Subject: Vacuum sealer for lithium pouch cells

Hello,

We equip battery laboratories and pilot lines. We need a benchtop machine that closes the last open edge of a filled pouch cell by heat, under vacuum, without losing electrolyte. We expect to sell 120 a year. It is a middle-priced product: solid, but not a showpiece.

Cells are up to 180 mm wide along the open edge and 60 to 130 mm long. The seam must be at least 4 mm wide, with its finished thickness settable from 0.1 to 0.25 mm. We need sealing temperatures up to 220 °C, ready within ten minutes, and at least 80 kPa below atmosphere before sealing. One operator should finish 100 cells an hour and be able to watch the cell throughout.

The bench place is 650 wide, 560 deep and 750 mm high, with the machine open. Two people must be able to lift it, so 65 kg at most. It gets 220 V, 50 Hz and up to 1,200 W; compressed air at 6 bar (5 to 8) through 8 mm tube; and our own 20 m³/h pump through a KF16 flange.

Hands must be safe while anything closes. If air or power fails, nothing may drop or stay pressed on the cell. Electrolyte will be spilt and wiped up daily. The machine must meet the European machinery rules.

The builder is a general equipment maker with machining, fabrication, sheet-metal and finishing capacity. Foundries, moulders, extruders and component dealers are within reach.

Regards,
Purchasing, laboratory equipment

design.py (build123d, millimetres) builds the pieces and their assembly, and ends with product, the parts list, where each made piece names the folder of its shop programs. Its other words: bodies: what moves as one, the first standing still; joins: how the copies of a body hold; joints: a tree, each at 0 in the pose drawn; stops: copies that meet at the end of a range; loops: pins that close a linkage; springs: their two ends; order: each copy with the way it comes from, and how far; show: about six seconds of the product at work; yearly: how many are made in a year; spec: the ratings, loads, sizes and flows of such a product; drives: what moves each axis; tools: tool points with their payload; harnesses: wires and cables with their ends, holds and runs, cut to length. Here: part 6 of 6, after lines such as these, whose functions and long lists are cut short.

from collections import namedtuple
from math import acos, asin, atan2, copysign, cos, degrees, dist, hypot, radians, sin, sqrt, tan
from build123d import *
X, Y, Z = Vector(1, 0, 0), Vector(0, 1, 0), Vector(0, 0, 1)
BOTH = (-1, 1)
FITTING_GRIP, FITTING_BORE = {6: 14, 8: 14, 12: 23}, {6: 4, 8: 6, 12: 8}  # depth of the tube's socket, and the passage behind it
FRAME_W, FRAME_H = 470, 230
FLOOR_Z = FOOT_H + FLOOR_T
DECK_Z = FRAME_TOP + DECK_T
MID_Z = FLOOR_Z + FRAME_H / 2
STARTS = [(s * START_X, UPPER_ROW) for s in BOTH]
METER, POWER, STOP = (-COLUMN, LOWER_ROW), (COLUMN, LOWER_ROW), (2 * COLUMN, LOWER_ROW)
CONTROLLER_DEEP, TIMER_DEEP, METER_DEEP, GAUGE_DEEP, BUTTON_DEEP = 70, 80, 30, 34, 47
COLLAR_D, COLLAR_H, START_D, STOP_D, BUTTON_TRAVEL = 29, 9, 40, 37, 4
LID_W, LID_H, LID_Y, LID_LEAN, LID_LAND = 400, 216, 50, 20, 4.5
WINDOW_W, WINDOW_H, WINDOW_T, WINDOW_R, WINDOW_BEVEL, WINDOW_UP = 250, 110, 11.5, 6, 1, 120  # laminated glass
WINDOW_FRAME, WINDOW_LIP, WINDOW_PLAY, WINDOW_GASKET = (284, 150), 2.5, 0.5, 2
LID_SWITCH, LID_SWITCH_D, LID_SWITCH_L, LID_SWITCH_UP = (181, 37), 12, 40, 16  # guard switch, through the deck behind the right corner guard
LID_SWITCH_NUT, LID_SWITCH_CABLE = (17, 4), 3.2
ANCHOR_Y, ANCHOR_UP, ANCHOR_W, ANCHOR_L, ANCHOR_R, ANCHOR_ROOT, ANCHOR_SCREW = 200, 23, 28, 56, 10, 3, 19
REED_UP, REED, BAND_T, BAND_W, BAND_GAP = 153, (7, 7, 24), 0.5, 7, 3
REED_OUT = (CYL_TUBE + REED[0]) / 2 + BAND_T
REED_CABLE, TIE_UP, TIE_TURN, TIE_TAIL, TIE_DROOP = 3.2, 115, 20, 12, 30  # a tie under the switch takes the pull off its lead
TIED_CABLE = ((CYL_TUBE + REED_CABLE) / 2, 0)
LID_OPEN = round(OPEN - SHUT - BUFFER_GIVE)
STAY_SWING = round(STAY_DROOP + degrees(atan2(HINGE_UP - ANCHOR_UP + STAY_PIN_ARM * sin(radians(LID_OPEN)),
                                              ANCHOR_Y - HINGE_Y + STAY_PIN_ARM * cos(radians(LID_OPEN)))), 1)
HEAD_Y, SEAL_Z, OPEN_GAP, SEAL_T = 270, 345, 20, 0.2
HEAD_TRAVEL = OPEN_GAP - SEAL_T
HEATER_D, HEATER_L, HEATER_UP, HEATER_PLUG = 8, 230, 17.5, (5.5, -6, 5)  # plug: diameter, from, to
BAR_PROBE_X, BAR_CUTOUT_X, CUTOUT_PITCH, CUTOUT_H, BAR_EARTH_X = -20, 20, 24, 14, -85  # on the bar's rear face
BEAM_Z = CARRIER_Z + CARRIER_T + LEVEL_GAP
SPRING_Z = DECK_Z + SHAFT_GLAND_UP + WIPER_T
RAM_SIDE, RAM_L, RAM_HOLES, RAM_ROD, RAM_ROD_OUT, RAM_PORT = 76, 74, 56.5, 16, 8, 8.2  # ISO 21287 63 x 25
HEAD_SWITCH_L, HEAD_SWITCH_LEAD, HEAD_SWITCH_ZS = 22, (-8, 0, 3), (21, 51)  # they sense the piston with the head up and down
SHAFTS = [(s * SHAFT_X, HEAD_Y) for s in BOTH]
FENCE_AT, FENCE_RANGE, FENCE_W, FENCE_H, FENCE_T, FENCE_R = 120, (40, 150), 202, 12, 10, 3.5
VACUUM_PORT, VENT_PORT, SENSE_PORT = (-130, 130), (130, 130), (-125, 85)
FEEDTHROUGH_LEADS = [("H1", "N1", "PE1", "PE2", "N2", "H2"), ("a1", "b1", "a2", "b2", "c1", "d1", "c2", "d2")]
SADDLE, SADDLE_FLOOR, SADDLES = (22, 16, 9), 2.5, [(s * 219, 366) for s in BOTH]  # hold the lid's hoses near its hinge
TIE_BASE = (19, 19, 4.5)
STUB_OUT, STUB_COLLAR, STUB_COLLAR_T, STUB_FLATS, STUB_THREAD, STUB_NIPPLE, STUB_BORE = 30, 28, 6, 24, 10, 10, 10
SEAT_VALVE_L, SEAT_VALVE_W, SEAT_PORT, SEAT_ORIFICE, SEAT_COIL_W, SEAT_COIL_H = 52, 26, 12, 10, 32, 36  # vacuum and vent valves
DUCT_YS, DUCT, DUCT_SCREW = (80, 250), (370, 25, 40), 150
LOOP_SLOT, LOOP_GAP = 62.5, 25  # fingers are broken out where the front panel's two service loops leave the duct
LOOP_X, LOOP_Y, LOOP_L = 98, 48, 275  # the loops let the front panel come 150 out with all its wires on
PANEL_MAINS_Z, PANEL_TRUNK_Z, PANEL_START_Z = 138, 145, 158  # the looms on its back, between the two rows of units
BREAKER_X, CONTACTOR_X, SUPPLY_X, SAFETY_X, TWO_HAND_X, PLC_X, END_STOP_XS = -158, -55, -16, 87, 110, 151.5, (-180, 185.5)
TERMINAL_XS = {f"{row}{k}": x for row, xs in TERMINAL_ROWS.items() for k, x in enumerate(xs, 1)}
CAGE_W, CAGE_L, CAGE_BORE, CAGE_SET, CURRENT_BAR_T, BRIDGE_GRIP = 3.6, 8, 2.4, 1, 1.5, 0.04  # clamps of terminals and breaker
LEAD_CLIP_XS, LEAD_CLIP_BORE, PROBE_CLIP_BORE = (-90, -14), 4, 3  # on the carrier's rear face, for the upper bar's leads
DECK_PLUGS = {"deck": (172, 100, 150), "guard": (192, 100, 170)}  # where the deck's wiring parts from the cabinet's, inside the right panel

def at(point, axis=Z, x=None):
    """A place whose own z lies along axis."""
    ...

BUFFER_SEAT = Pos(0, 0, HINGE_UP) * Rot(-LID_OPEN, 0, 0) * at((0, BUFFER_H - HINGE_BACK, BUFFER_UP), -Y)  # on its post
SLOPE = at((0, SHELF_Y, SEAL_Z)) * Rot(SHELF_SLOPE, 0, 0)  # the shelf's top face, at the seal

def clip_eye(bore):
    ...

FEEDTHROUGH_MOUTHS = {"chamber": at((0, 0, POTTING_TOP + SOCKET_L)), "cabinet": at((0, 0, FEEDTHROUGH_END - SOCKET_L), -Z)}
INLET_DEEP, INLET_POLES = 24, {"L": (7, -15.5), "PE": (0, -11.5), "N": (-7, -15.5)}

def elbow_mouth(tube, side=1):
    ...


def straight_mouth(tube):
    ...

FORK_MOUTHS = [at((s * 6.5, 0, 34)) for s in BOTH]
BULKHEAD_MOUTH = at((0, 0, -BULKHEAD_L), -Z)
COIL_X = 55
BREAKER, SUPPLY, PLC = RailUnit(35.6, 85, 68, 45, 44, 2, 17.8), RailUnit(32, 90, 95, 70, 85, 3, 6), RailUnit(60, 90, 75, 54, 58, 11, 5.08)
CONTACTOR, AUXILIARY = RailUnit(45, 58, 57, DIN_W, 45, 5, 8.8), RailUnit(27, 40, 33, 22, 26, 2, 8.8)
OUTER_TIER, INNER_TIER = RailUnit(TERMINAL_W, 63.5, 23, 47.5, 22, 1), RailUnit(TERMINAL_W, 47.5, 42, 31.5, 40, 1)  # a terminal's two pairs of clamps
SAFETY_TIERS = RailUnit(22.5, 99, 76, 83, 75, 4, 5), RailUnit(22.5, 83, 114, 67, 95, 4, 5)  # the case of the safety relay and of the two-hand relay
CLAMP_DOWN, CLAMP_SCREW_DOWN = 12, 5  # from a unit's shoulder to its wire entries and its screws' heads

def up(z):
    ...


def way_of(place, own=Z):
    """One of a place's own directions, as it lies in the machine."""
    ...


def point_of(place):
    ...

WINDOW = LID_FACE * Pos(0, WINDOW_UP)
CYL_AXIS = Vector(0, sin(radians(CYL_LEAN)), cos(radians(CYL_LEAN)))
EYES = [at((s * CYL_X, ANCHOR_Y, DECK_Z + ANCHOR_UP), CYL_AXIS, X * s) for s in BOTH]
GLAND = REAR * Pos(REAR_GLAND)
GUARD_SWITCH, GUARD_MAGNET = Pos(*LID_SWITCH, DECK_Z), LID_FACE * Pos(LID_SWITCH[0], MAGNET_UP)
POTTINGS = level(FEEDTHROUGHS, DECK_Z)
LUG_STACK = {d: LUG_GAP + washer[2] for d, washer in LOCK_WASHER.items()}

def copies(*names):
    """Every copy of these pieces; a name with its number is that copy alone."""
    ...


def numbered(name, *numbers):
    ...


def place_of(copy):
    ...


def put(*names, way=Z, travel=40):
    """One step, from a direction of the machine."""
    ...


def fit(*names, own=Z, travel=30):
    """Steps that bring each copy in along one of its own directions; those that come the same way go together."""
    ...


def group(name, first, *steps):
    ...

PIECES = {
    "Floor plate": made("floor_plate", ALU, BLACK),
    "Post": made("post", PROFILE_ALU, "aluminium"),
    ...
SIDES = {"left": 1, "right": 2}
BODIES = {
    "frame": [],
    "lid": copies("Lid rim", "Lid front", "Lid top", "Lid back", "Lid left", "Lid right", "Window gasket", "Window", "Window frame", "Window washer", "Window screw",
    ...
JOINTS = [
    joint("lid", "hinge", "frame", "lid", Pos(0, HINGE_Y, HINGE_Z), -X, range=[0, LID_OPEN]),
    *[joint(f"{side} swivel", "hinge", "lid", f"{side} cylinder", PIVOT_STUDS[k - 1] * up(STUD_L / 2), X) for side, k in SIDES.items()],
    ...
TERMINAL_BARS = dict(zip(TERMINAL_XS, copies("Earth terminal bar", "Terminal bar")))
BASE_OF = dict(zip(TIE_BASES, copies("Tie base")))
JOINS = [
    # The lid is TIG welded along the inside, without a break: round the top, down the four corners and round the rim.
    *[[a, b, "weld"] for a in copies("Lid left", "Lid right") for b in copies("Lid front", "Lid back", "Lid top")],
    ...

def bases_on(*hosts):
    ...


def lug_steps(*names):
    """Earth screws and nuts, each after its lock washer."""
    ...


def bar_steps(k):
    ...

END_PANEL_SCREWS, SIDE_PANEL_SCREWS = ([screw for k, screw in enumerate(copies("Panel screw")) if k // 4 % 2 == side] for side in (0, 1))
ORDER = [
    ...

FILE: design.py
    group("ram", copies("Seal cylinder", "Seal cylinder rod"), put("Floating stud", way=-Z), *fit("Seal cylinder elbow"),
          *[put(f"Head switch-{k}", f"Head switch screw-{k}", way=-Z, travel=RAM_L) for k in (1, 2)]),
    group("pedestal", ["Pedestal-1"], *fit(*numbered("Bar dowel", 1, 2))),
    group("carrier", ["Carrier-1"], *fit(*numbered("Bar dowel", 3, 4), "Carrier dowel")),
    group("lower head", ["Lower bar-1"], put("Gap shim"), *bar_steps(1), put("Insulator-1", way=-Z), put("@pedestal", way=-Z),
          *fit(*numbered("Bar washer", 1, 2, 3), *numbered("Bar screw", 1, 2, 3), "Heat shield", "Shield screw", travel=60)),
    group("upper head", ["Upper bar-1"], *bar_steps(2), put("Insulator-2"), put("@carrier"),
          *fit(*numbered("Bar washer", 4, 5, 6), *numbered("Bar screw", 4, 5, 6), travel=60),
          *fit("Beam", "Draw screw", "Levelling screw", "Lead clip", "Probe clip", "Lead clip screw", travel=60)),
    group("shelf", ["Shelf-1"], *fit("Nut bar", own=-Z), *fit("Cell stop", "Thumb screw")),
    group("deck", ["Deck-1"],
          *fit("Pedestal dowel", "Feedthrough O-ring"), put("Feedthrough", "Power potting", "Power conductor", "Signal potting", "Signal conductor", travel=50),
          *fit(*numbered("Port nut", 1, 2), "Vacuum elbow-2", "Sense fitting", "Vent nipple", "Port strainer", "Sense strainer"),
          *fit(*bases_on("Deck-1"), "Tie saddle", "Saddle screw"), put("Guard switch", way=-Z), put("Guard switch nut"), *lug_steps("Deck earth screw"),
          put("Vent valve", "Vent valve coil", way=-Z), *fit("Vacuum elbow-3"),
          put("@guide 1", way=-Z), put("@guide 2", way=-Z), *fit("Guide screw"), put("@ram", way=-Z), *fit("Cylinder washer", "Cylinder screw", travel=90),
          put("@lower head"), *fit("Pedestal screw"), put("Guide shaft", travel=120),
          put("Yoke", way=-Z, travel=50), *fit("Yoke washer", "Yoke nut"), *fit("Shaft screw", travel=45),
          put("@gland 1", travel=180), put("@gland 2", travel=180), *fit("Shaft gland screw"), put("Shaft wiper", travel=160),
          put("Lift spring", travel=160), put("@upper head", travel=80), *fit("Beam screw", travel=40),
          *fit("Shelf rail", "Shelf rail screw"), put("@shelf", way=-Y, travel=120), *fit("Shelf washer", "Shelf screw", travel=15),
          put("Finger guard", travel=200), *fit("Finger guard screw")),
    put("@deck", travel=150), *fit("Deck screw", travel=40), *fit("Rim seal", "Hinge block", *numbered("Block screw", 1, 2, 3, 4)),
    *fit("Buffer post", "Buffer post screw"), put("Buffer", "Buffer plate", way=way_of(BUFFER_SEAT)),
    # lid; its lugs' screws are tightened only at the end, with the lid drawn flat by vacuum
    *[group(f"lug {k}", [f"Hinge lug-{k}"], *fit(*numbered("Hinge bush", 2 * k - 1, 2 * k))) for k in (1, 2)],
    group("lid", ["Lid top-1"], put("Lid back", way=Y), put("Lid left", way=-X), put("Lid right", way=X), *fit("Lid front"), put("Lid rim", way=-Z),
          *fit("Window gasket-1", "Window"), *fit("Window gasket-2", "Window frame", "Window washer", "Window screw", "Pivot stud", "Stud screw"),
          *fit("Guard switch magnet", "Guard switch screw"), put("@lug 1", way=Y), put("@lug 2", way=Y), *fit("Lug screw")),
    put("@lid", travel=LID_H), *fit("Hinge pin", travel=55), *fit("Hinge clip", own=-X, travel=20), *lug_steps("Strap screw"),
    # lid cylinders
    *[group(f"swivel {k}", [f"Swivel bracket-{k}"], *fit(*numbered("Pivot bush", 2 * k - 1, 2 * k))) for k in (1, 2)],
    put("@swivel 1", way=-X), put("@swivel 2", way=X), *fit("Pivot washer", "Pivot screw"),
    *[group(f"cylinder {k}", [f"Lid cylinder-{k}", f"Lid cylinder rod-{k}"], *fit(*numbered("Cylinder elbow", 2 * k - 1, 2 * k))) for k in (1, 2)],
    *[put(f"@cylinder {k}", way=CYL_AXIS, travel=60) for k in (1, 2)],
    *fit("Nose nut", travel=50), put("Rod nut", way=-CYL_AXIS, travel=21),
    *[put(f"Rod end-{k}", f"Rod end ball-{k}", way=-CYL_AXIS, travel=15) for k in (1, 2)],
    group("stay", ["Anchor lug-1"], put("Lid stay", way=X), *fit("Stay screw")),
    put("@stay", way=-Y, travel=ANCHOR_Y + ANCHOR_L), {"put": ["Anchor lug-2"], "path": [list(Y * 60), list(X * 80)]},
    *[{"put": numbered("Block screw", k, k + 2), "path": [list(Z * 25), list(Y * 200 * s)]} for k, s in zip((5, 6), BOTH)],
    *fit("Anchor screw", travel=25), *fit("Stay pin", "Stay pin screw"),
    {"put": ["Reed band-1"], "in_place": "opened"}, *fit("Reed switch", own=X), *fit("Band screw"), {"put": ["Reed tie-1"], "in_place": "tied"},
    put("Corner guard", way=-Y), *fit("Guard screw"),
    # the ducts are shut once all is wired; side panels
    {"put": copies("Duct cover"), "path": [list(Z * 8), list(-X * FRAME_W)]},
    group("filter", copies("Filter regulator", "Filter knob", "Filter bowl", "Filter element", "Filter drain"),
          put("Shut-off valve", "Shut-off sleeve", way=-Y), *fit("Supply elbow-1", "Outlet elbow")),
    group("right", ["Right panel-1"], *fit("Side earth stud-2", "Panel earth washer-4"), *lug_steps("Panel earth nut-4"),
          put("Filter bracket", way=X), *fit("Filter screw", "Filter screw nut"), put("@filter", way=-Z), put("Regulator nut-1"),
          *fit("Supply fitting"), put("Grommet", way=-X)),
    group("left", ["Left panel-1"], *fit("Side earth stud-1", "Panel earth washer-3"), *lug_steps("Panel earth nut-3")),
    put("@right", way=X), put("@left", way=-X), *fit(*SIDE_PANEL_SCREWS),
]


# ================================================================ hoses
TUBE_BORE = {6: 4, 8: 5, 12: 8}


def tube_end(copy, mouth):
    place = place_of(copy) * mouth
    return {"on": copy, "by": "fitting", "at": point_of(place), "out": way_of(place)}


def elbow_end(copy, tube=6, side=1):
    return tube_end(copy, elbow_mouth(tube, side))


def straight_end(copy, tube=6):
    return tube_end(copy, straight_mouth(tube))


def home_end(copy, mouth=elbow_mouth(12)):
    """The end of a 12 mm tube, pushed home in its socket."""
    return tube_end(copy, mouth * up(-FITTING_GRIP[12]))


def tubing(tube, first, second):
    return {"kind": f"black PU hose {tube} mm, bore {TUBE_BORE[tube]}", "d": tube, "from": first, "to": second}


def tie(copy, height):
    """A cable tie on a saddle or base; the bundle's middle lies at this height."""
    return {"tie": copy, "at": point_of(place_of(copy) * up(height)), "along": way_of(place_of(copy), Y)}


def ties(bundle, *names):
    """The ties of these names, round a bundle of this diameter."""
    return {name: tie(BASE_OF[name], TIE_BASE[2] + bundle / 2) for name in names}


def hose(name, tube, first, second, *via, after="@deck"):
    """A polyurethane tube between two fittings; via has its free lengths, its ties and the points that it is led past."""
    return {"name": name, "after": after, "ends": {"a": first, "b": second}, "holds": ties(tube, *[stop for stop in via if isinstance(stop, str)]),
            "runs": [["a", *via, "b"]], "cables": [tubing(tube, "a", "b")]}


def fork_end(way, side):
    """Where the lid valve's air leaves to open or shut the cylinder of one side."""
    return tube_end({"shut": "Lid valve fork-1", "open": "Lid valve fork-2"}[way], FORK_MOUTHS[SIDES[side] - 1])


LEFT_FEEDS = {
    "name": "Lid feeds left", "after": "@deck",
    "ends": {"shut": fork_end("shut", "left"), "open": fork_end("open", "left"), "nose": elbow_end("Check valve elbow-1"), "tail": elbow_end("Check valve elbow-2")},
    "holds": ties(11, "feeds right", "feeds left"),
    "runs": [["shut", 83, "feeds right"], ["open", 72, "feeds right"], ["feeds right", 149, "feeds left"],
             ["feeds left", 120, "nose"], ["feeds left", 145, "tail"]],
    "cables": [tubing(6, "shut", "nose"), tubing(6, "open", "tail")]}

# Each has a bend whose give lets it into its sockets. Loops let the right panel come 120 off and the front panel 150
CABINET_HOSES = [
    hose("Supply hose", 8, {**straight_end("Supply fitting-1", 8), "after": "@right"}, elbow_end("Supply tee-1", 8),
         315, [165, 182, 188], [90, 168, 195], [58, 200, 205], [88, 250, 228], "air rear", 92),
    hose("Lid valve feed", 8, elbow_end("Supply tee-1", 8, -1), elbow_end("Valve elbow-1", 8), 122, after="@rear"),
    hose("Seal valve feed", 8, elbow_end("Supply elbow-2", 8), elbow_end("Valve elbow-2", 8), 124, after="@rear"),
    hose("Lifting hose", 6, elbow_end("Seal valve elbow-1"), elbow_end("Seal cylinder elbow-2"), 99),
    hose("Pressing hose", 6, straight_end("Seal valve fitting-1"), elbow_end("Seal cylinder elbow-1"), 112),
    LEFT_FEEDS,
    hose("Shutting feed right", 6, fork_end("shut", "right"), straight_end("Check valve fitting-1"), 100, after="@rear"),
    hose("Opening feed right", 6, fork_end("open", "right"), straight_end("Check valve fitting-2"), 93, after="@rear"),
    hose("Vacuum hose", 12, home_end("Vacuum elbow-1"), home_end("Vacuum elbow-2"), 245, [-110, 319, 190], [-108, 280, 228], [-116, 170, 228]),
    hose("Vent hose", 12, home_end("Vacuum elbow-3"), home_end("Vent bulkhead-1", BULKHEAD_MOUTH), 285, [155, 160, 170], [182, 240, 148]),
    hose("Gauge hose", 6, elbow_end("Gauge elbow-1"), straight_end("Instrument fitting-1"),
         130, "gauge right", 94, "gauge middle", 335, [-60, 200, 226], [-98, 205, 178], [-92, 165, 142], [-74, 105, 174]),
    hose("Sense hose", 6, straight_end("Sense fitting-1"), elbow_end("Meter elbow-1"), 265, [-130, 98, 178], [-165, 115, 138], [-168, 72, 115]),
]

# ================================================================ wiring
END_LENGTH = {"ferrule": 5, "lead": 0, "spade 4.8": 12, "ring M4": 11, "ring M5": 11, "M17 6": 52, "M17 8": 52, "Micro-Fit 2x3": 8, "Micro-Fit 2": 8}
MAINS_LEVEL, SENSOR_LEVEL, CONTROL_LEVEL = FLOOR_Z + 15, FLOOR_Z + 23, FLOOR_Z + 31  # how the trunks lie in the ducts
FRONT_DUCT, REAR_DUCT = DUCT_YS


def wire_end(copy, by, out, /, **pins):
    """Wire ends on a unit; out and the pins are in its own coordinates."""
    place = place_of(copy)
    middle = sum((Vector(pin) for pin in pins.values()), Vector()) / len(pins)
    return {"on": copy, "by": by, "at": point_of(place * Pos(middle)), "out": way_of(place, out),
            "pins": {name: point_of(place * Pos(pin)) for name, pin in pins.items()}}


def leads(copy, point, out, *names, row=X):
    """Wires that a unit comes with, side by side."""
    return wire_end(copy, "lead", out, **{name: Vector(point) + row * 1.8 * (k - (len(names) - 1) / 2) for k, name in enumerate(names)})


def clamps(copy, size, side, recess=0, **pins):
    """Ferrules in a rail unit's front (-1) or rear (1) clamps, counted from the left."""
    return wire_end(copy, "ferrule", Y * side, **{name: ((k - (size.clamps + 1) / 2) * size.pitch, side * (size.length / 2 - recess), size.shoulder - CLAMP_DOWN)
                                                  for name, k in pins.items()})


def terminals(side, labels):
    """Ferrules in the front (-1) or rear (1) of terminals: L2a is the outer clamp of terminal L2, L2b its inner one."""
    labels = labels.split()
    middle, pins = labels[len(labels) // 2][:-1], {}
    for label in labels:
        tier = {"a": OUTER_TIER, "b": INNER_TIER}[label[-1]]
        pins[label] = (TERMINAL_XS[label[:-1]] - TERMINAL_XS[middle], side * (tier.length / 2 - CAGE_SET), tier.shoulder - CLAMP_DOWN)
    return wire_end(TERMINAL_BARS[middle], "ferrule", Y * side, **pins)


def safety_clamps(copy, side, *rows):
    """Ferrules in the front (-1) or rear (1) of a safety relay: the names of its lower row of clamps, and of its upper one."""
    return wire_end(copy, "ferrule", Y * side, **{name: ((k - (tier.clamps - 1) / 2) * tier.pitch, side * tier.length / 2, tier.shoulder - CLAMP_DOWN)
                                                  for tier, row in zip(SAFETY_TIERS, rows) for k, name in enumerate(row.split())})


def through_deck(k, side):
    """The plug on a feedthrough, in the chamber or in the cabinet."""
    mouth = POTTINGS[k - 1] * FEEDTHROUGH_MOUTHS[side]
    return {"on": copies("Power potting", "Signal potting")[k - 1], "by": f"M17 {len(FEEDTHROUGH_LEADS[k - 1])}", "at": point_of(mouth), "out": way_of(mouth), "row": list(X)}


def through(name):
    """The pin of a feedthrough's plug that carries this lead."""
    return next(f"through.{names.index(name) + 1}" for names in FEEDTHROUGH_LEADS if name in names)


DECK_LEADS = ("raised.P", "raised.out", "closed.P", "closed.out", "vent.run", "vent.M")
DECK_PIN = {lead: f"deck.{k}" for k, lead in enumerate(DECK_LEADS, 1)}


def deck_plug(name, other, out):
    """One half of a pair of plugs between the deck's wiring and the cabinet's."""
    return {"by": {"deck": "Micro-Fit 2x3", "guard": "Micro-Fit 2"}[name], "at": list(DECK_PLUGS[name]), "out": list(out), "row": list(Y),
            "mates": f"{other}.{name}", "after": "@deck"}


def back_screws(copy, deep, **pins):
    """Ferrules in the back of a unit on the front panel."""
    return wire_end(copy, "ferrule", -Z, **{name: (*pin, -deep) for name, pin in pins.items()})


def relay_end(k, side):
    return wire_end(f"Solid state relay-{k}", "ferrule", X * side, a=(side * 30, 12.7, 15), b=(side * 30, -12.7, 15))


def earth_ring(screw, d, out):
    place = place_of(screw)
    return {"on": screw, "by": f"ring M{d}", "at": point_of(place * up(-LUG_STACK[d])), "out": list(out), "row": way_of(place)}


def breakout(point, along):
    return {"at": list(point), "along": list(along)}


def lead_clip(copy, bore):
    return {"by": copy, "at": point_of(place_of(copy) * clip_eye(bore)), "along": list(-Z)}


def loom(name, after, ends, wires, trunks=(), holds=None, ways=(), free=()):
    """Single wires, dressed by hand. A trunk is (its duct's y, level, branches), a branch (x of its slot, points, end), a way (from, points, to).
    The free runs hang as they are cut."""
    holds, ways = dict(holds or {}), list(ways)
    for y, z, branches in trunks:
        slots = sorted({branch[0] for branch in branches})
        forks = {x: f"{'front' if y == FRONT_DUCT else 'rear'} {k}" for k, x in enumerate(slots[1:-1], 1)}
        holds.update({fork: breakout((x - 6, y, z), X) for x, fork in forks.items()})
        ways += zip(list(forks.values()), list(forks.values())[1:])
        for x, *points, end in branches:
            out = 1 if points[0][1] > y else -1
            ways.append((forks[min(forks, key=lambda fork: abs(fork - x))], [x, y, z], [x, y + 20 * out, z], *points, end))
    starts = {**{key: hold["at"] for key, hold in holds.items()},
              **{key: list(Vector(end["at"]) + Vector(end["out"]) * END_LENGTH[end["by"]]) for key, end in ends.items()}}
    runs = list(free)
    for first, *points, last in ways:
        line = [starts[first], *points, starts[last]]
        runs.append({"via": [first, round(sum(map(dist, line, line[1:])) - 1.5 * len(points), 1), *points, last], "dressed": True})
    return {"name": name, "after": after, "ends": ends, "holds": holds, "runs": runs, "wires": wires}


def wrapped(*via):
    return {"via": list(via), "cover": "spiral"}


def service_loop(name, s):
    """A wrapped half turn from the floor plate to the front panel's back, which straightens as the panel is drawn out."""
    return wrapped(f"{name} loop", LOOP_L, [s * 165, LOOP_Y, 48], [s * 192, 38, 92], [s * 165, 20, 136], f"{name} panel")


def lid_hoses(side, s, *upper):
    """A lid cylinder's two hoses, wrapped against chafing. They swing about a tie near the hinge and go on over the deck's rear edge.
    Each has a marker sleeve at its elbow; the upper one goes on from there by the lengths and holds given."""
    nose, tail = 2 * SIDES[side] - 1, 2 * SIDES[side]
    outer, inner = ("shut", "open")[::s]
    return {"name": f"Lid hoses {side}", "after": "Band screw-1",
            "ends": {"nose": elbow_end(f"Cylinder elbow-{nose}"), "tail": elbow_end(f"Cylinder elbow-{tail}"),
                     "shut": elbow_end(f"Lid throttle-{nose}"), "open": elbow_end(f"Lid throttle-{tail}")},
            "holds": {"saddle": tie(f"Tie saddle-{SIDES[side]}", SADDLE[2] + 6),
                      "nose marker": breakout((s * 270.5, 227, 337), (0, 0.3, -1)), "tail marker": breakout((s * 272.5, 247, 510), -Z)},
            "runs": [*[{"via": [end, length, f"{end} marker"], "cover": "white sleeve"} for end, length in (("nose", 21), ("tail", 24.4))],
                     wrapped("nose marker", 193, [s * 256, 240, 308], [s * 222, 295, 287], "saddle"),
                     wrapped("tail marker", *upper, [s * 266, 240, 380], [s * 242, 246, 306], [s * 220, 300, 285], "saddle"),
                     ["saddle", 148, [s * 208, 402, 282], [s * 178, 418, 250], inner],
                     ["saddle", 132, [s * 216, 400, 282], [s * 202, 418, 250], outer]],
            "cables": [tubing(6, "nose", "shut"), tubing(6, "tail", "open")]}


def with_reed_cable(hoses):
    """The reed switch's cable shares the hoses' wrap, enters by a gland and keeps its jacket until it has crossed the rear duct."""
    lead = place_of("Reed switch-1") * at((REED_OUT, 0, -REED[2] / 2), -Z)
    slot, cores = place_of(BASE_OF["reed low"]).position.X, [("+24V", "P1a", "brown"), ("LID", "S2a", "blue")]
    hoses["ends"].update(reed={"on": "Reed switch-1", "by": "lead", "at": point_of(lead), "out": way_of(lead)},
                         jacket={"by": "strip", "at": [slot, REAR_DUCT - 22, SENSOR_LEVEL], "along": list(-Y)}, rail=terminals(1, "S2a P1a"))
    hoses["holds"].update(barrel={"by": "Reed tie-1", "after": "Reed tie-1", "at": point_of(place_of("Reed tie-1") * Pos(TIED_CABLE)), "along": way_of(lead)},
                          wrap=breakout((-272.5, 241, 450), -Z),
                          gland={"by": "Sensor gland-1", "at": point_of(GLAND * up(7)), "along": list(Y)},
                          **ties(REED_CABLE, "reed outside", "reed inside", "reed bracket", "reed low"))
    hoses["runs"] += [["reed", 26.2, "barrel", 39.5, "wrap"],
                      ["saddle", 47, "reed outside", 148, [-158, 408, 274], [-140, 434, 230], [-135, 432, 200], "gland"],
                      ["gland", 72, "reed inside", 149, [-108, 308, 115], "reed bracket", 56, "reed low"],
                      ["reed low", 84, [slot, 275, SENSOR_LEVEL], "jacket", 30, "rail"]]
    hoses["cables"].append({"kind": "2x0.14 black flex cable", "d": REED_CABLE, "from": "reed", "to": "jacket",
                            "cores": [[net, pin, pin, colour, 0.01] for net, pin, colour in cores]})
    return {**hoses, "wires": [[net, f"jacket.{pin}", f"rail.{pin}", f"0.14 mm2 {colour}", 0.01] for net, pin, colour in cores]}


# Supplies and loads; each clamp and ring takes one wire, and all that share the ducts are insulated for 300 V or more
#   220 V 4.7 A   inlet with fuse T6.3 A, breaker C6, terminal rows L and N, 0.75 mm2
#       heaters 2 x 2.1 A   two contactor poles and a relay each, feedthrough 1                Mains rear, Heater leads
#       controllers 2 x 5 W, with a thermocouple each through feedthrough 2                    Mains front, Control, Sensor leads
#       earth   inlet, floor stud, row PE, supply, all four panels, deck, bars, lid            Mains rear and front, Heater leads, Lid strap
#   24 V 1.9 A    rail supply of 2.5 A with current limit, terminal rows P and M, 0.5 mm2      Control, Deck loom
#       safety relay 0.1 A, fed through both bars' cut-outs (terminal S1). The emergency stop opens its two channels. After a stop, a bar
#           too hot or a power cut it stays off until the power button is pressed, and the contactor's mirror contact shows it open
#           13-14 contactor coil 0.13 A; 23-24 the PLC's outputs; 33-34 PLC input "ready"
#       two-hand relay 0.1 A, on both contacts of both start buttons: 13-14 in series with the coil that shuts the lid; 23-24 PLC input "hands"
#       guard switch: in series with the seal valve's coil, so that the head stays up while the lid is open; PLC input "guard" reads
#           the coil's side of it (terminal S3)
#       lid valve 2 x 0.13 A, seal valve 0.13 A, vacuum and vent valves 0.42 A each, timer 0.1 A: PLC outputs
#       the power button's lamp 0.02 A, by the contactor's auxiliary contact
#       vacuum switch, timer contact, lid switch (terminal S2), head up, head down, both controllers' band contacts in series: PLC inputs
#   12 V 20 mA    each controller to its relay                                                 Control
LIVE, NEUTRAL, EARTH, SWITCHED = (f"0.75 mm2 {colour}" for colour in ("brown", "blue", "green-yellow", "black"))
PLUS, MINUS, SIGNAL = "0.5 mm2 red", "0.5 mm2 white", "0.25 mm2 violet"
POLES = {"L": LIVE, "N": NEUTRAL}
BARS = {1: "lower", 2: "upper"}  # relay, heater and thermocouple 1 serve the lower bar; controller 1 is the upper one

MAINS_REAR = loom(
    "Mains rear", "@front",
    {"inlet": wire_end("Mains inlet-1", "spade 4.8", -Z, **{pole: (*centre, -INLET_DEEP) for pole, centre in INLET_POLES.items()}),
     "stud in": earth_ring("Earth nut-2", 5, Y), "stud out": earth_ring("Earth nut-3", 5, -Y), "panel": earth_ring("Panel earth nut-2", 4, -X),
     "breaker": clamps("Breaker-1", BREAKER, 1, CAGE_SET, L=1, N=2),
     "earth": terminals(1, "PE1a PE1b PE2a PE2b PE3a PE3b"), "rail": terminals(1, "L3a N1a"),
     "contactor": clamps("Contactor-1", CONTACTOR, 1, L1=1, N1=2, L2=3, N2=4),
     "supply": clamps("Power supply-1", SUPPLY, 1, PE=1, N=2, L=3),
     "relay1": relay_end(1, -1), "relay2": relay_end(2, -1),
     "deck": {**earth_ring("Deck earth screw-1", 4, -Y), "after": "@deck"},
     "through": {**through_deck(1, "cabinet"), "after": "@deck"}},
    [["L in", "inlet.L", "breaker.L", LIVE, 4.7], ["N in", "inlet.N", "breaker.N", NEUTRAL, 4.7],
     ["PE", "inlet.PE", "stud in.1", EARTH], ["PE", "stud out.1", "earth.PE1a", EARTH],
     ["PE", "earth.PE2a", "panel.1", EARTH], ["PE", "earth.PE3a", "deck.1", EARTH], ["PE", "earth.PE3b", "supply.PE", EARTH],
     ["L", "rail.L3a", "supply.L", LIVE, 0.4], ["N", "rail.N1a", "supply.N", NEUTRAL, 0.4],
     *[wire for k in BARS for wire in (
         [f"L heat {k}", f"contactor.L{k}", f"relay{k}.a", LIVE, 2.1], [f"H{k}", f"relay{k}.b", through(f"H{k}"), SWITCHED, 2.1],
         [f"N heat {k}", f"contactor.N{k}", through(f"N{k}"), NEUTRAL, 2.1], ["PE", f"earth.PE{k}b", through(f"PE{k}"), EARTH])]],
    [(REAR_DUCT, MAINS_LEVEL, [(-175, [-185, 300, 37], "stud out"), (-162.5, [-166, 284, 90], "inlet fork"), (-150, [BREAKER_X, 226, 64], "breaker"),
                               (-137.5, [-140, 277, 40], "relay1"), (-125, [-130, 219, 51], "earth"), (-100, [-100, 215, 42], "rail"),
                               (-87.5, [-85, 277, 40], "relay2"), (-62.5, [-60, 218, 65], "contactor"), (-25, [-18, 231, 105], "supply")])],
    {"inlet fork": breakout((-166, 310, 90), Y), "deck fork": breakout((-195, 305, 115), Z), **ties(7.4, "mains")},
    [("rear 1", [-197, REAR_DUCT, MAINS_LEVEL], "mains"), ("mains", [-197, 305, MAINS_LEVEL], "deck fork"),
     ("deck fork", [-192, 306, 132], [-165, 316, 155], "through"), ("deck fork", [-194, 300, 160], [-190, 300, 244], "deck"),
     ("inlet fork", [-165, 340, 111], "inlet"), ("inlet fork", [-160, 394, 90], "panel"), ("inlet fork", [-172, 330, 86], [-182, 358, 60], [-185, 358, 33], "stud in")])

MAINS_FRONT = loom(
    "Mains front", "@front",
    {"breaker": clamps("Breaker-1", BREAKER, -1, CAGE_SET, L=1, N=2),
     "earth": terminals(-1, "PE1a PE2a PE3a"), "row L": terminals(-1, "L1a L2a L2b L3a L3b"), "row N": terminals(-1, "N1a N2a N2b N3a N3b"),
     "panel": earth_ring("Panel earth nut-1", 4, -Z),
     **{side: {**earth_ring(f"Panel earth nut-{k + 2}", 4, Z), "after": f"@{side}"} for side, k in SIDES.items()},
     "contactor": clamps("Contactor-1", CONTACTOR, -1, L1=1, N1=2, L2=3, N2=4),
     **{bar: back_screws(f"Temperature controller-{3 - k}", CONTROLLER_DEEP, L=(-15, -10.5), N=(-15, -17.5)) for k, bar in BARS.items()}},
    [["PE", "earth.PE3a", "panel.1", EARTH], *[["PE", f"earth.PE{k}a", f"{side}.1", EARTH] for side, k in SIDES.items()],
     *[[net, f"breaker.{net}", f"row {net}.{net}1a", size, 4.7] for net, size in POLES.items()],
     *[[net, f"row {net}.{net}{k + 1}a", f"contactor.{net}{k}", size, 2.1] for net, size in POLES.items() for k in BARS],
     *[[net, f"row {net}.{net}{k + 1}b", f"{bar}.{net}", size, 0.03] for net, size in POLES.items() for k, bar in BARS.items()]],
    [(FRONT_DUCT, MAINS_LEVEL, [(-162.5, [BREAKER_X, 104, 64], "breaker"), (-125, [-130, 113, 42], "earth"),
                                (-112.5, [-109, 111, 49], "row L"), (-87.5, [-88, 111, 49], "row N"), (-62.5, [-60, 112, 65], "contactor"),
                                (-LOOP_SLOT, [-70, LOOP_Y, 33], "mains loop")])],
    {"panel fork": breakout((-80, 11, PANEL_MAINS_Z), X), "riser": breakout((-45, 72, PANEL_MAINS_Z), Y),
     **ties(2.4, "earth left", "earth right"), **ties(6.4, "mains loop", "mains panel")},
    [("mains panel", "panel fork"), ("panel fork", [-68, 14, PANEL_MAINS_Z], [-45, 55, PANEL_MAINS_Z], "riser"),
     ("panel fork", [-42, 8, PANEL_MAINS_Z], [-42, 8, 72], [-140, 6, 72], "panel"),
     ("riser", [-45, 90, PANEL_MAINS_Z], [-35, 92, 91], [-15, 90, 91], "lower"), ("riser", [-45, 90, PANEL_MAINS_Z], [-35, 92, 171], [-15, 90, 171], "upper"),
     *[(fork, [s * 199, FRONT_DUCT, MAINS_LEVEL], f"earth {side}") for fork, side, s in zip(("front 1", "front 3"), SIDES, BOTH)]],
    [service_loop("mains", -1),  # and a bight lets each side panel come 120 off on its earth wire
     *[[f"earth {side}", 200, [s * 197, 130, 70], [s * 204, 135, 130], [s * 224, 162, 135], side] for side, s in zip(SIDES, BOTH)]])

PROBE_WIRES = [[f"K{k}{pin}", through(f"{pin}{k}"), f"probe{k}.{pin}", f"AWG24 PTFE {colour}"] for k in BARS for pin, colour in (("a", "green"), ("b", "white"))]  # twisted type K pairs
CONTACT_SCREWS = [(i * 5, j * 13) for i in BOTH for j in BOTH]
BUTTON_CLAMPS = {"left": "S11 S12 S13 S14", "right": "S21 S22 S23 S24", "stop": "S11 S12 S21 S22", "power": "S33 reset M lamp"}
PANEL_BRANCHES = {"right": 70, "middle": 30, "probe": 0, "left": -32}  # where they leave the loom on the front panel's back


def button_end(copy, button):
    return back_screws(copy, BUTTON_DEEP, **dict(zip(BUTTON_CLAMPS[button].split(), CONTACT_SCREWS)))


CONTROL = loom(
    "Control", "@front",
    {"supply": clamps("Power supply-1", SUPPLY, -1, P=2, M=3),
     "links": terminals(-1, "S1a S1b S2a S3a S3b"), "plus": terminals(-1, "P1a P1b P2a P2b P3a P3b P4a P4b"), "minus": terminals(-1, "M1a M1b M2a M2b M3a M3b M4a"),
     "guarded": terminals(1, "S3a"), "feeds": terminals(1, "P2a P2b P3a P3b P4a P4b"), "returns": terminals(1, "M1a M1b M2a M2b M3a M3b M4a"),
     "coil in": clamps("Contactor-1", CONTACTOR, 1, A1=5), "coil out": clamps("Contactor-1", CONTACTOR, -1, A2=5),
     "aux front": clamps("Auxiliary contacts-1", AUXILIARY, -1, reset=1, lamp=2), "aux rear": clamps("Auxiliary contacts-1", AUXILIARY, 1, reset=1, P=2),
     "stop in": safety_clamps("Safety relay-1", -1, "A1 S33 33 34", BUTTON_CLAMPS["stop"]),
     "stop out": safety_clamps("Safety relay-1", 1, "13 14 23 24", "A2 S34"),
     "hands in": safety_clamps("Two-hand relay-1", -1, BUTTON_CLAMPS["left"], BUTTON_CLAMPS["right"]),
     "hands out": safety_clamps("Two-hand relay-1", 1, "13 14 23 24", "A1 A2"),
     "inputs": clamps("PLC-1", PLC, -1, common=1, ready=2, hands=3, hot=4, lid=5, vacuum=6, done=7, raised=8, closed=9, guard=10),
     "outputs": clamps("PLC-1", PLC, 1, P=1, M=2, valves=3, open=4, shut=5, seal=6, vacuum=7, vent=8, timer=9),
     **{side: button_end(f"Start contacts-{k}", side) for side, k in SIDES.items()},
     "power": button_end("Power contacts-1", "power"), "stop": button_end("Stop contacts-1", "stop"),
     "timer": back_screws("Timer-1", TIMER_DEEP, run=(15, -10.5), M=(15, -3.5), P=(15, 3.5), out=(15, 10.5)),
     "meter": leads("Vacuum meter-1", (0, -13, -METER_DEEP), -Z, "P", "out", "M"),
     **{bar: back_screws(f"Temperature controller-{3 - k}", CONTROLLER_DEEP, a=(15, -10.5), b=(15, -17.5), band=(15, -3.5), out=(15, 3.5)) for k, bar in BARS.items()},
     **{f"probe{k}": back_screws(f"Temperature controller-{3 - k}", CONTROLLER_DEEP, a=(-15, 17.5), b=(-15, 10.5)) for k in BARS},
     "relay1": relay_end(1, 1), "relay2": relay_end(2, 1),
     "shut": leads("Lid valve coil-1", (COIL_X, 13, 0), Y, "run", "M"),
     "open": leads("Lid valve coil-2", (COIL_X, -13, 0), -Y, "run", "M"),
     "seal": leads("Seal valve coil-1", (COIL_X, 13, 0), Y, "run", "M"),
     "vacuum": leads("Vacuum valve coil-1", (-SEAT_COIL_W / 2, 0, SEAT_COIL_H / 2), -X, "run", "M", row=Z),
     "deck": deck_plug("deck", "Deck loom", -Z), "guard": deck_plug("guard", "Guard cable", -Z),
     "through": {**through_deck(2, "cabinet"), "exit": list(-Y), "after": "@deck"}},
    [*[["+24V", a, b, PLUS, amps] for a, b, amps in (
        ("supply.P", "plus.P1a", 1.9), ("plus.P1b", through("c1"), 0.1), ("plus.P2a", "lower.band", 0.01), ("plus.P2b", "meter.P", 0.05),
        ("plus.P3a", "stop in.33", 0.01), ("plus.P3b", "timer.P", 0.01), ("plus.P4a", DECK_PIN["raised.P"], 0.01), ("plus.P4b", DECK_PIN["closed.P"], 0.01),
        ("feeds.P2a", "aux rear.P", 0.02), ("feeds.P2b", "stop out.13", 0.13), ("feeds.P3a", "stop out.23", 1.2), ("feeds.P3b", "hands out.A1", 0.1),
        ("feeds.P4a", "hands out.23", 0.01), ("feeds.P4b", "outputs.P", 0.2))],
     *[["0V", a, b, MINUS, amps] for a, b, amps in (
         ("supply.M", "minus.M1a", 1.9), ("minus.M1b", "meter.M", 0.05), ("minus.M2a", "inputs.common", 0.03), ("minus.M2b", "power.M", 0.02),
         ("minus.M3a", "timer.M", 0.1), ("minus.M3b", DECK_PIN["vent.M"], 0.42), ("minus.M4a", "coil out.A2", 0.13),
         ("returns.M1a", "stop out.A2", 0.1), ("returns.M1b", "vacuum.M", 0.42), ("returns.M2a", "seal.M", 0.13), ("returns.M2b", "shut.M", 0.13),
         ("returns.M3a", "open.M", 0.13), ("returns.M3b", "outputs.M", 0.2), ("returns.M4a", "hands out.A2", 0.1))],
     # cut-outs, emergency stop and reset
     *[["COOL1", f"links.{clamp}", through(lead), SIGNAL, 0.1] for clamp, lead in (("S1a", "d1"), ("S1b", "c2"))], ["COOL2", through("d2"), "stop in.A1", SIGNAL, 0.1],
     *[[f"STOP {pin}", f"stop in.{pin}", f"stop.{pin}", SIGNAL, 0.03] for pin in BUTTON_CLAMPS["stop"].split()],
     ["ON", "stop in.S33", "power.S33", SIGNAL, 0.03], ["ON pressed", "power.reset", "aux front.reset", SIGNAL, 0.03],
     ["RESET", "aux rear.reset", "stop out.S34", SIGNAL, 0.03],
     ["RUN", "stop out.14", "coil in.A1", PLUS, 0.13], ["+24V valves", "stop out.24", "outputs.valves", PLUS, 1.2], ["LAMP", "aux front.lamp", "power.lamp", SIGNAL, 0.02],
     # two-hand control and guard switch
     *[[f"START {pin}", f"hands in.{pin}", f"{side}.{pin}", SIGNAL, 0.03] for side in SIDES for pin in BUTTON_CLAMPS[side].split()],
     ["SHUT asked", "outputs.shut", "hands out.13", SIGNAL, 0.13], ["SHUT", "hands out.14", "shut.run", SIGNAL, 0.13],
     ["SEAL asked", "outputs.seal", "guard.1", SIGNAL, 0.13], ["SEAL", "guard.2", "links.S3a", SIGNAL, 0.13],
     ["SEAL", "guarded.S3a", "seal.run", SIGNAL, 0.13], ["SEAL", "links.S3b", "inputs.guard", SIGNAL, 0.01],
     # the PLC's other outputs, and its inputs
     *[[load.upper(), f"outputs.{load}", DECK_PIN.get(f"{load}.run", f"{load}.run"), SIGNAL, amps]
       for load, amps in (("open", 0.13), ("vacuum", 0.42), ("vent", 0.42), ("timer", 0.1))],
     *[[f"{pin.upper()} in", DECK_PIN.get(source, source), f"inputs.{pin}", SIGNAL, 0.01]
       for source, pin in (("stop in.34", "ready"), ("hands out.24", "hands"), ("upper.out", "hot"), ("meter.out", "vacuum"), ("timer.out", "done"),
                           ("raised.out", "raised"), ("closed.out", "closed"))],
     ["LID", "links.S2a", "inputs.lid", SIGNAL, 0.01], ["HOT lower", "lower.out", "upper.band", SIGNAL, 0.01],
     *[[f"SSR{k}{pin}", f"{bar}.{pin}", f"relay{k}.{pin}", f"0.25 mm2 {colour}", 0.02] for k, bar in BARS.items() for pin, colour in (("a", "orange"), ("b", "grey"))],
     *PROBE_WIRES],
    [(FRONT_DUCT, CONTROL_LEVEL, [(-50, [-54, 112, 103], "aux front"), (-37.5, [-37, 115, 65], "coil out"), (-12.5, [-12, 102, 105], "supply"),
                                  (12.5, [10, 113, 49], "links"), (25, [31, 111, 52], "plus"), (62.5, [60, 111, 52], "minus"),
                                  (50, [47, 106, 68], [42, 108, 215], [-35, 100, 238], "probes front"),
                                  (87.5, [87, 100, 105], "stop in"), (112.5, [110, 100, 105], "hands in"),
                                  (150, [149, 100, 78], "inputs"), (162.5, [172, 100, 100], "deck"), (175, [192, 100, 110], "guard")]),
     (REAR_DUCT, CONTROL_LEVEL, [(-137.5, [-140, 365, 56], [-140, 365, 40], "relay1"), (-87.5, [-85, 365, 56], [-85, 365, 40], "relay2"),
                                 (-75, [-95, 300, 66], [-88, 358, 75], [-79, 363, 113], "vacuum"), (-62.5, [-64, 295, 75], [-64, 298, 118], [-64, 317, 118], "seal"),
                                 (-50, [-54, 218, 103], "aux rear"), (-37.5, [-37, 215, 65], "coil in"), (25, [16, 215, 50], "guarded"),
                                 (37.5, [37, 219, 52], "feeds"), (62.5, [60, 219, 52], "returns"),
                                 (62.5, [60, 295, 75], [60, 298, 118], [60, 317, 118], "shut"), (87.5, [85, 231, 102], "stop out"), (112.5, [108, 231, 102], "hands out"),
                                 (150, [146, 230, 78], "outputs"), (162.5, [168, 295, 75], [170, 298, 118], [170, 317, 118], "open")])],
    {**ties(5, "trunk front", "trunk rear"), **ties(10, "control loop", "control panel"), **ties(7, "control middle"), **ties(3.5, "control left"),
     **{f"{name} fork": breakout((x + 8, 12, PANEL_TRUNK_Z), X) for name, x in PANEL_BRANCHES.items()},
     **{f"{name} branch": breakout((PANEL_BRANCHES[name], 55, PANEL_TRUNK_Z), Y) for name in ("right", "middle", "probe")},
     **{name: {**hold, "after": "@deck"} for name, hold in ties(4.4, "probes front", "probes rear").items()}},
    [("front 10", [188, FRONT_DUCT, CONTROL_LEVEL], [220, 88, 66], "trunk front"), ("trunk front", "trunk rear"),
     ("trunk rear", [220, 242, 66], [188, REAR_DUCT, CONTROL_LEVEL], "rear 11"),
     ("front 6", [68, FRONT_DUCT, CONTROL_LEVEL], [68, LOOP_Y, 35], "control loop"),
     # on the front panel's back
     ("control panel", "right fork"), ("right fork", "control middle"), ("control middle", "middle fork"), ("middle fork", "probe fork"), ("probe fork", "left fork"),
     *[(f"{name} fork", [PANEL_BRANCHES[name], 18, PANEL_TRUNK_Z], f"{name} branch") for name in ("right", "middle", "probe")],
     ("right branch", [70, 72, PANEL_TRUNK_Z], [70, 72, 105], "power"), ("right branch", [72, 100, PANEL_TRUNK_Z], [85, 100, 185], "timer"),
     *[("right branch", [70, 72, PANEL_TRUNK_Z], [115, 72, PANEL_TRUNK_Z], [x, 72, MID_Z + v], end) for end, (x, v) in (("stop", STOP), ("right", STARTS[1]))],
     *[("middle branch", [30, 94, PANEL_TRUNK_Z], [30, 94, z], [15, 92, z], bar) for bar, z in zip(BARS.values(), (98, 178))],
     ("left fork", [-32, 20, PANEL_TRUNK_Z], [-34, 26, 95], [-40, 60, 88], [-70, 58, 90], "meter"),
     ("left fork", [-32, 11, PANEL_TRUNK_Z], [-45, 9, PANEL_START_Z], "control left"),
     ("control left", [-128, 10, PANEL_START_Z], [-128, 70, PANEL_START_Z], [-151, 70, 185], "left")],
    [["through", 90, "probes rear", 113, "probes front"], service_loop("control", 1),
     *[{"via": ["probe branch", length, [0, 100, z], f"probe{k}"], "cover": "twisted"} for k, length, z in zip(BARS, (85, 115), (132, 175))]])

DECK_LOOM = {  # the leads of what hangs under the deck, gathered on the bench into one plug
    "name": "Deck loom", "after": "Beam screw-1",
    "ends": {"deck": deck_plug("deck", "Control", Z),
             **{state: leads(f"Head switch-{k}", HEAD_SWITCH_LEAD, Z, "P", "out", row=Y) for k, state in enumerate(("raised", "closed"), 1)},
             "vent": leads("Vent valve coil-1", (0, SEAT_COIL_W / 2, SEAT_COIL_H / 2), Y, "run", "M", row=Z)},
    "holds": {"ram": breakout((12, 200, 222), -Y), "fork": breakout((*DECK_PLUGS["deck"][:2], 180), -Z), **ties(3.5, "switches rear", "switches front")},
    "runs": [["raised", 36, "ram"], ["closed", 53, "ram"], ["ram", 55, "switches rear", 120, "switches front", 103, "fork", 23, "deck"], ["vent", 42, "fork"]],
    "wires": [[net, lead, DECK_PIN[lead], f"0.25 mm2 {colour}", amps] for lead, (net, colour, amps) in zip(DECK_LEADS, (
        ("+24V", "brown", 0.01), ("RAISED in", "blue", 0.01), ("+24V", "brown", 0.01), ("CLOSED in", "blue", 0.01), ("VENT", "violet", 0.42), ("0V", "white", 0.42)))]}

GUARD_LEAD = GUARD_SWITCH * at((0, 0, LID_SWITCH_UP - LID_SWITCH_L), -Z)
GUARD_CABLE = {  # wholly inside the cabinet
    "name": "Guard cable", "after": "Beam screw-1",
    "ends": {"switch": {"on": "Guard switch-1", "by": "lead", "at": point_of(GUARD_LEAD), "out": way_of(GUARD_LEAD)},
             "guard": deck_plug("guard", "Control", Z)},
    "runs": [["switch", 110, "guard"]],
    "cables": [{"kind": "2x0.25 black flex cable", "d": LID_SWITCH_CABLE, "from": "switch", "to": "guard",
                "cores": [["SEAL asked", "1", "1", "brown", 0.13], ["SEAL", "2", "2", "blue", 0.13]]}]}


def sleeved(*via):
    return {"via": list(via), "cover": "sleeve"}


HEATER_LEADS = {  # in glass-fibre sleeves, without a joint between plug and heater, so that no mains contact lies in the chamber
    "name": "Heater leads", "after": "Beam screw-1",
    "ends": {"through": through_deck(1, "chamber"),
             **{f"heater{k}": leads(f"Heater plug-{k}", (0, 0, HEATER_PLUG[2]), Z, "L", "N", row=Y) for k in BARS},
             **{f"earth{k}": earth_ring(f"Bar earth screw-{k}", 4, -X) for k in BARS}},
    "holds": {"lower": breakout((-130, 312, 338), (0.4, -0.4, -1)), "upper": lead_clip("Lead clip-1", LEAD_CLIP_BORE)},
    "runs": [sleeved("through", 65, [-148, 316, 358], "lower"), sleeved("lower", 46, [-129, 290, 326], "heater1"), ["lower", 42, "earth1"],
             sleeved("through", 205, [-168, 316, 425], [-135, 305, 460], "upper"),  # a loop that rolls with the head
             sleeved("upper", 70, [-129, 292, 385], "heater2"), ["upper", 40, "earth2"]],
    "wires": [wire for k in BARS for wire in (
        [f"H{k}", through(f"H{k}"), f"heater{k}.L", "0.75 mm2 PTFE brown", 2.1], [f"N heat {k}", through(f"N{k}"), f"heater{k}.N", "0.75 mm2 PTFE blue", 2.1],
        ["PE", through(f"PE{k}"), f"earth{k}.1", "0.75 mm2 PTFE green-yellow"])]}

SENSOR_LEADS = {
    "name": "Sensor leads", "after": "Beam screw-1",
    "ends": {"through": through_deck(2, "chamber"), **{f"probe{k}": leads(f"Thermocouple-{k}", (0, 0, 8), Z, "a", "b") for k in BARS},
             **{f"cutout{k}": leads(f"Thermal cut-out-{k}", (0, 0, CUTOUT_H), Z, "c", "d") for k in BARS}},
    "holds": {"clip": lead_clip("Probe clip-1", PROBE_CLIP_BORE)},
    "runs": [{"via": via, "cover": "grey braid"} for via in (
        ["through", 65, "probe1"], ["through", 110, [-20, 322, 352], "cutout1"], ["through", 200, [-62, 316, 425], [-32, 303, 460], "clip"],
        ["clip", 55, [-12, 312, 388], "probe2"], ["clip", 65, [8, 318, 388], "cutout2"])],
    "wires": [*PROBE_WIRES, *[[net, through(f"{pin}{k}"), f"cutout{k}.{pin}", "AWG24 PTFE red", 0.1]
                              for net, pin, k in (("+24V", "c", 1), ("COOL1", "d", 1), ("COOL1", "c", 2), ("COOL2", "d", 2))]]}

LID_STRAP = {
    "name": "Lid strap", "after": "Strap screw-2",
    "ends": {"lid": earth_ring("Strap screw-1", 4, X), "deck": earth_ring("Strap screw-2", 4, -X)},
    "runs": [["lid", 100, "deck"]],
    "wires": [["PE", "lid.1", "deck.1", "1.5 mm2 flex green-yellow"]]}

HARNESSES = [with_reed_cable(lid_hoses("left", -1, 60.5, "wrap", 289)), lid_hoses("right", 1, 349), *CABINET_HOSES,
             MAINS_REAR, MAINS_FRONT, CONTROL, DECK_LOOM, GUARD_CABLE, HEATER_LEADS, SENSOR_LEADS, LID_STRAP]

# The PLC's cycle begins only with both bars in their band. The start buttons are held until the lid is shut and the vacuum has taken it;
# let go earlier, it opens again. The vent closes, and the line's 4 L/s take the 17 L to -90 kPa in 10 s. The vacuum switch lowers the head
# for the timer's 3 s; the head rises, the vent fills the chamber in 4 s, and the lid lifts. When "ready" drops, the cycle is forgotten,
# the lid valve centres and the checks hold the lid where it is. Each time the lid has lifted, the seal output gives a pulse of 2 ms, too short
# for the valve; if input "guard" sees it, the guard switch is bridged, and no further cycle starts.
# That is 21 s before loading, with a pump well above the line's speed
product = {
    "name": "Pouch cell vacuum sealing machine",
    "yearly": 120,
    "pieces": PIECES,
    "bodies": BODIES,
    "joins": JOINS,
    "joints": JOINTS,
    "loops": [{"between": [f"{side} rod", "frame"], "type": "ball", "at": point_of(EYES[k - 1]), "axis": list(X)} for side, k in SIDES.items()],
    "stops": [
        {"joint": "lid", "at": 0, "between": ["Lid rim-1", "Deck-1"]},  # under vacuum; without it the lid lies on its seal, a little higher
        {"joint": "lid", "at": LID_OPEN, "between": ["Lid back-1", "Buffer-1"]},
        {"joint": "stay", "at": 0, "between": ["Lid stay-1", "Deck-1"]},
        {"joint": "stay", "at": STAY_SWING, "between": ["Lid stay-1", "Stay pin-1"]},
        {"joint": "head", "at": 0, "between": ["Seal cylinder rod-1", "Seal cylinder-1"]},
        {"joint": "head", "at": HEAD_TRAVEL, "between": ["Gap stop-3", "Gap stop-1"]},
        *[{"joint": "cell stop", "at": end - FENCE_AT, "between": ["Thumb screw-1", "Shelf-1"]} for end in FENCE_RANGE],
    ],
    "springs": [{"copy": spring, "from": ["frame", [x, y, SPRING_Z]], "to": ["head", [x, y, BEAM_Z]]} for spring, (x, y) in zip(copies("Lift spring"), SHAFTS)],
    "drives": [
        # Two cylinders of 188 N at 6 bar, less a tenth for friction, on a lever of 154 at the least; peak at 8 bar.
        # At 5 bar their pull and the lid's weight give 61 N m; 44 bring the rim onto its seal all round, and the vacuum draws it home.
        # The throttles are set for 2.5 s up and 1.6 s down; even from empty cylinders the lid then meets its buffers with about 0.1 J.
        {"joint": "lid", "by": ["Lid cylinder-1", "Lid cylinder rod-1"], "rated": 52, "peak": 70, "speed": 25, "brake": False},
        # 1247 N at the 4 bar that its regulator is set to, and 80 N of weight; the springs leave 1050 N at the bars, the seals 950 N at the least.
        # Peak at the regulator's highest setting, 7 bar.
        {"joint": "head", "by": ["Seal cylinder-1", "Seal cylinder rod-1"], "rated": 1247, "peak": 2182, "speed": 50, "brake": False},
    ],
    "tools": [{"on": "Upper bar-1", "at": [0, HEAD_Y, SEAL_Z + OPEN_GAP], "payload_kg": 0},
              {"on": "Shelf-1", "at": point_of(SLOPE * Pos(0, -FENCE_AT / 2)), "payload_kg": 1}],
    "harnesses": HARNESSES,
    "order": ORDER,
    "show": [
        {"move": {"lid": LID_OPEN}, "seconds": 1.3},
        {"move": {"cell stop": -40}, "seconds": 0.6},
        {"move": {"left start": BUTTON_TRAVEL, "right start": BUTTON_TRAVEL}, "seconds": 0.3},
        {"move": {"lid": 0}, "seconds": 1.3},
        {"move": {"left start": 0, "right start": 0}, "seconds": 0.3},
        {"move": {"head": HEAD_TRAVEL}, "seconds": 0.7},
        {"move": {"head": 0}, "seconds": 0.5},
        {"move": {"lid": LID_OPEN}, "seconds": 1.3},
    ],
    "spec": {
        "size": [565, 460, 590],
        "grams": 58000,
        "volts": 220,
        "watts": 1050,
        "mates": [["Pump stub-1", "KF16"], ["Supply elbow-1", "push-in 8"]],
        "flows": [
            {"of": "air", "bar": 6, "bore": 4, "in": point_of(place_of("Supply elbow-1") * elbow_mouth(8) * up(-3)), "out": point_of(place_of("Valve elbow-1") * up(-3))},
            {"of": "vacuum", "bar": -0.95, "bore": 8, "in": [*VACUUM_PORT, DECK_Z - 3], "out": point_of(place_of("Pump stub-1") * up(STUB_OUT - 5))},
        ],
        "hot": {"Heater-1": 250, "Heater-2": 250},  # the bars' highest setting
        "work": [{"drive": "head", "by": "fluid", "out": "head", "travel": HEAD_TRAVEL, "newtons": 950, "rated": 1247}],
        "loads": [{"on": "Lower bar-1", "newtons": 1050, "way": list(-Z), "at": [0, HEAD_Y, SEAL_Z]},
                  {"in": "Deck-1", "bar": -0.95},  # 10.6 kN within the rim seal
                  {"on": "Window-1", "newtons": 2600, "way": way_of(WINDOW, -Z), "at": point_of(WINDOW * up(WINDOW_GASKET + WINDOW_T))}],  # -95 kPa on its whole face
    },
}
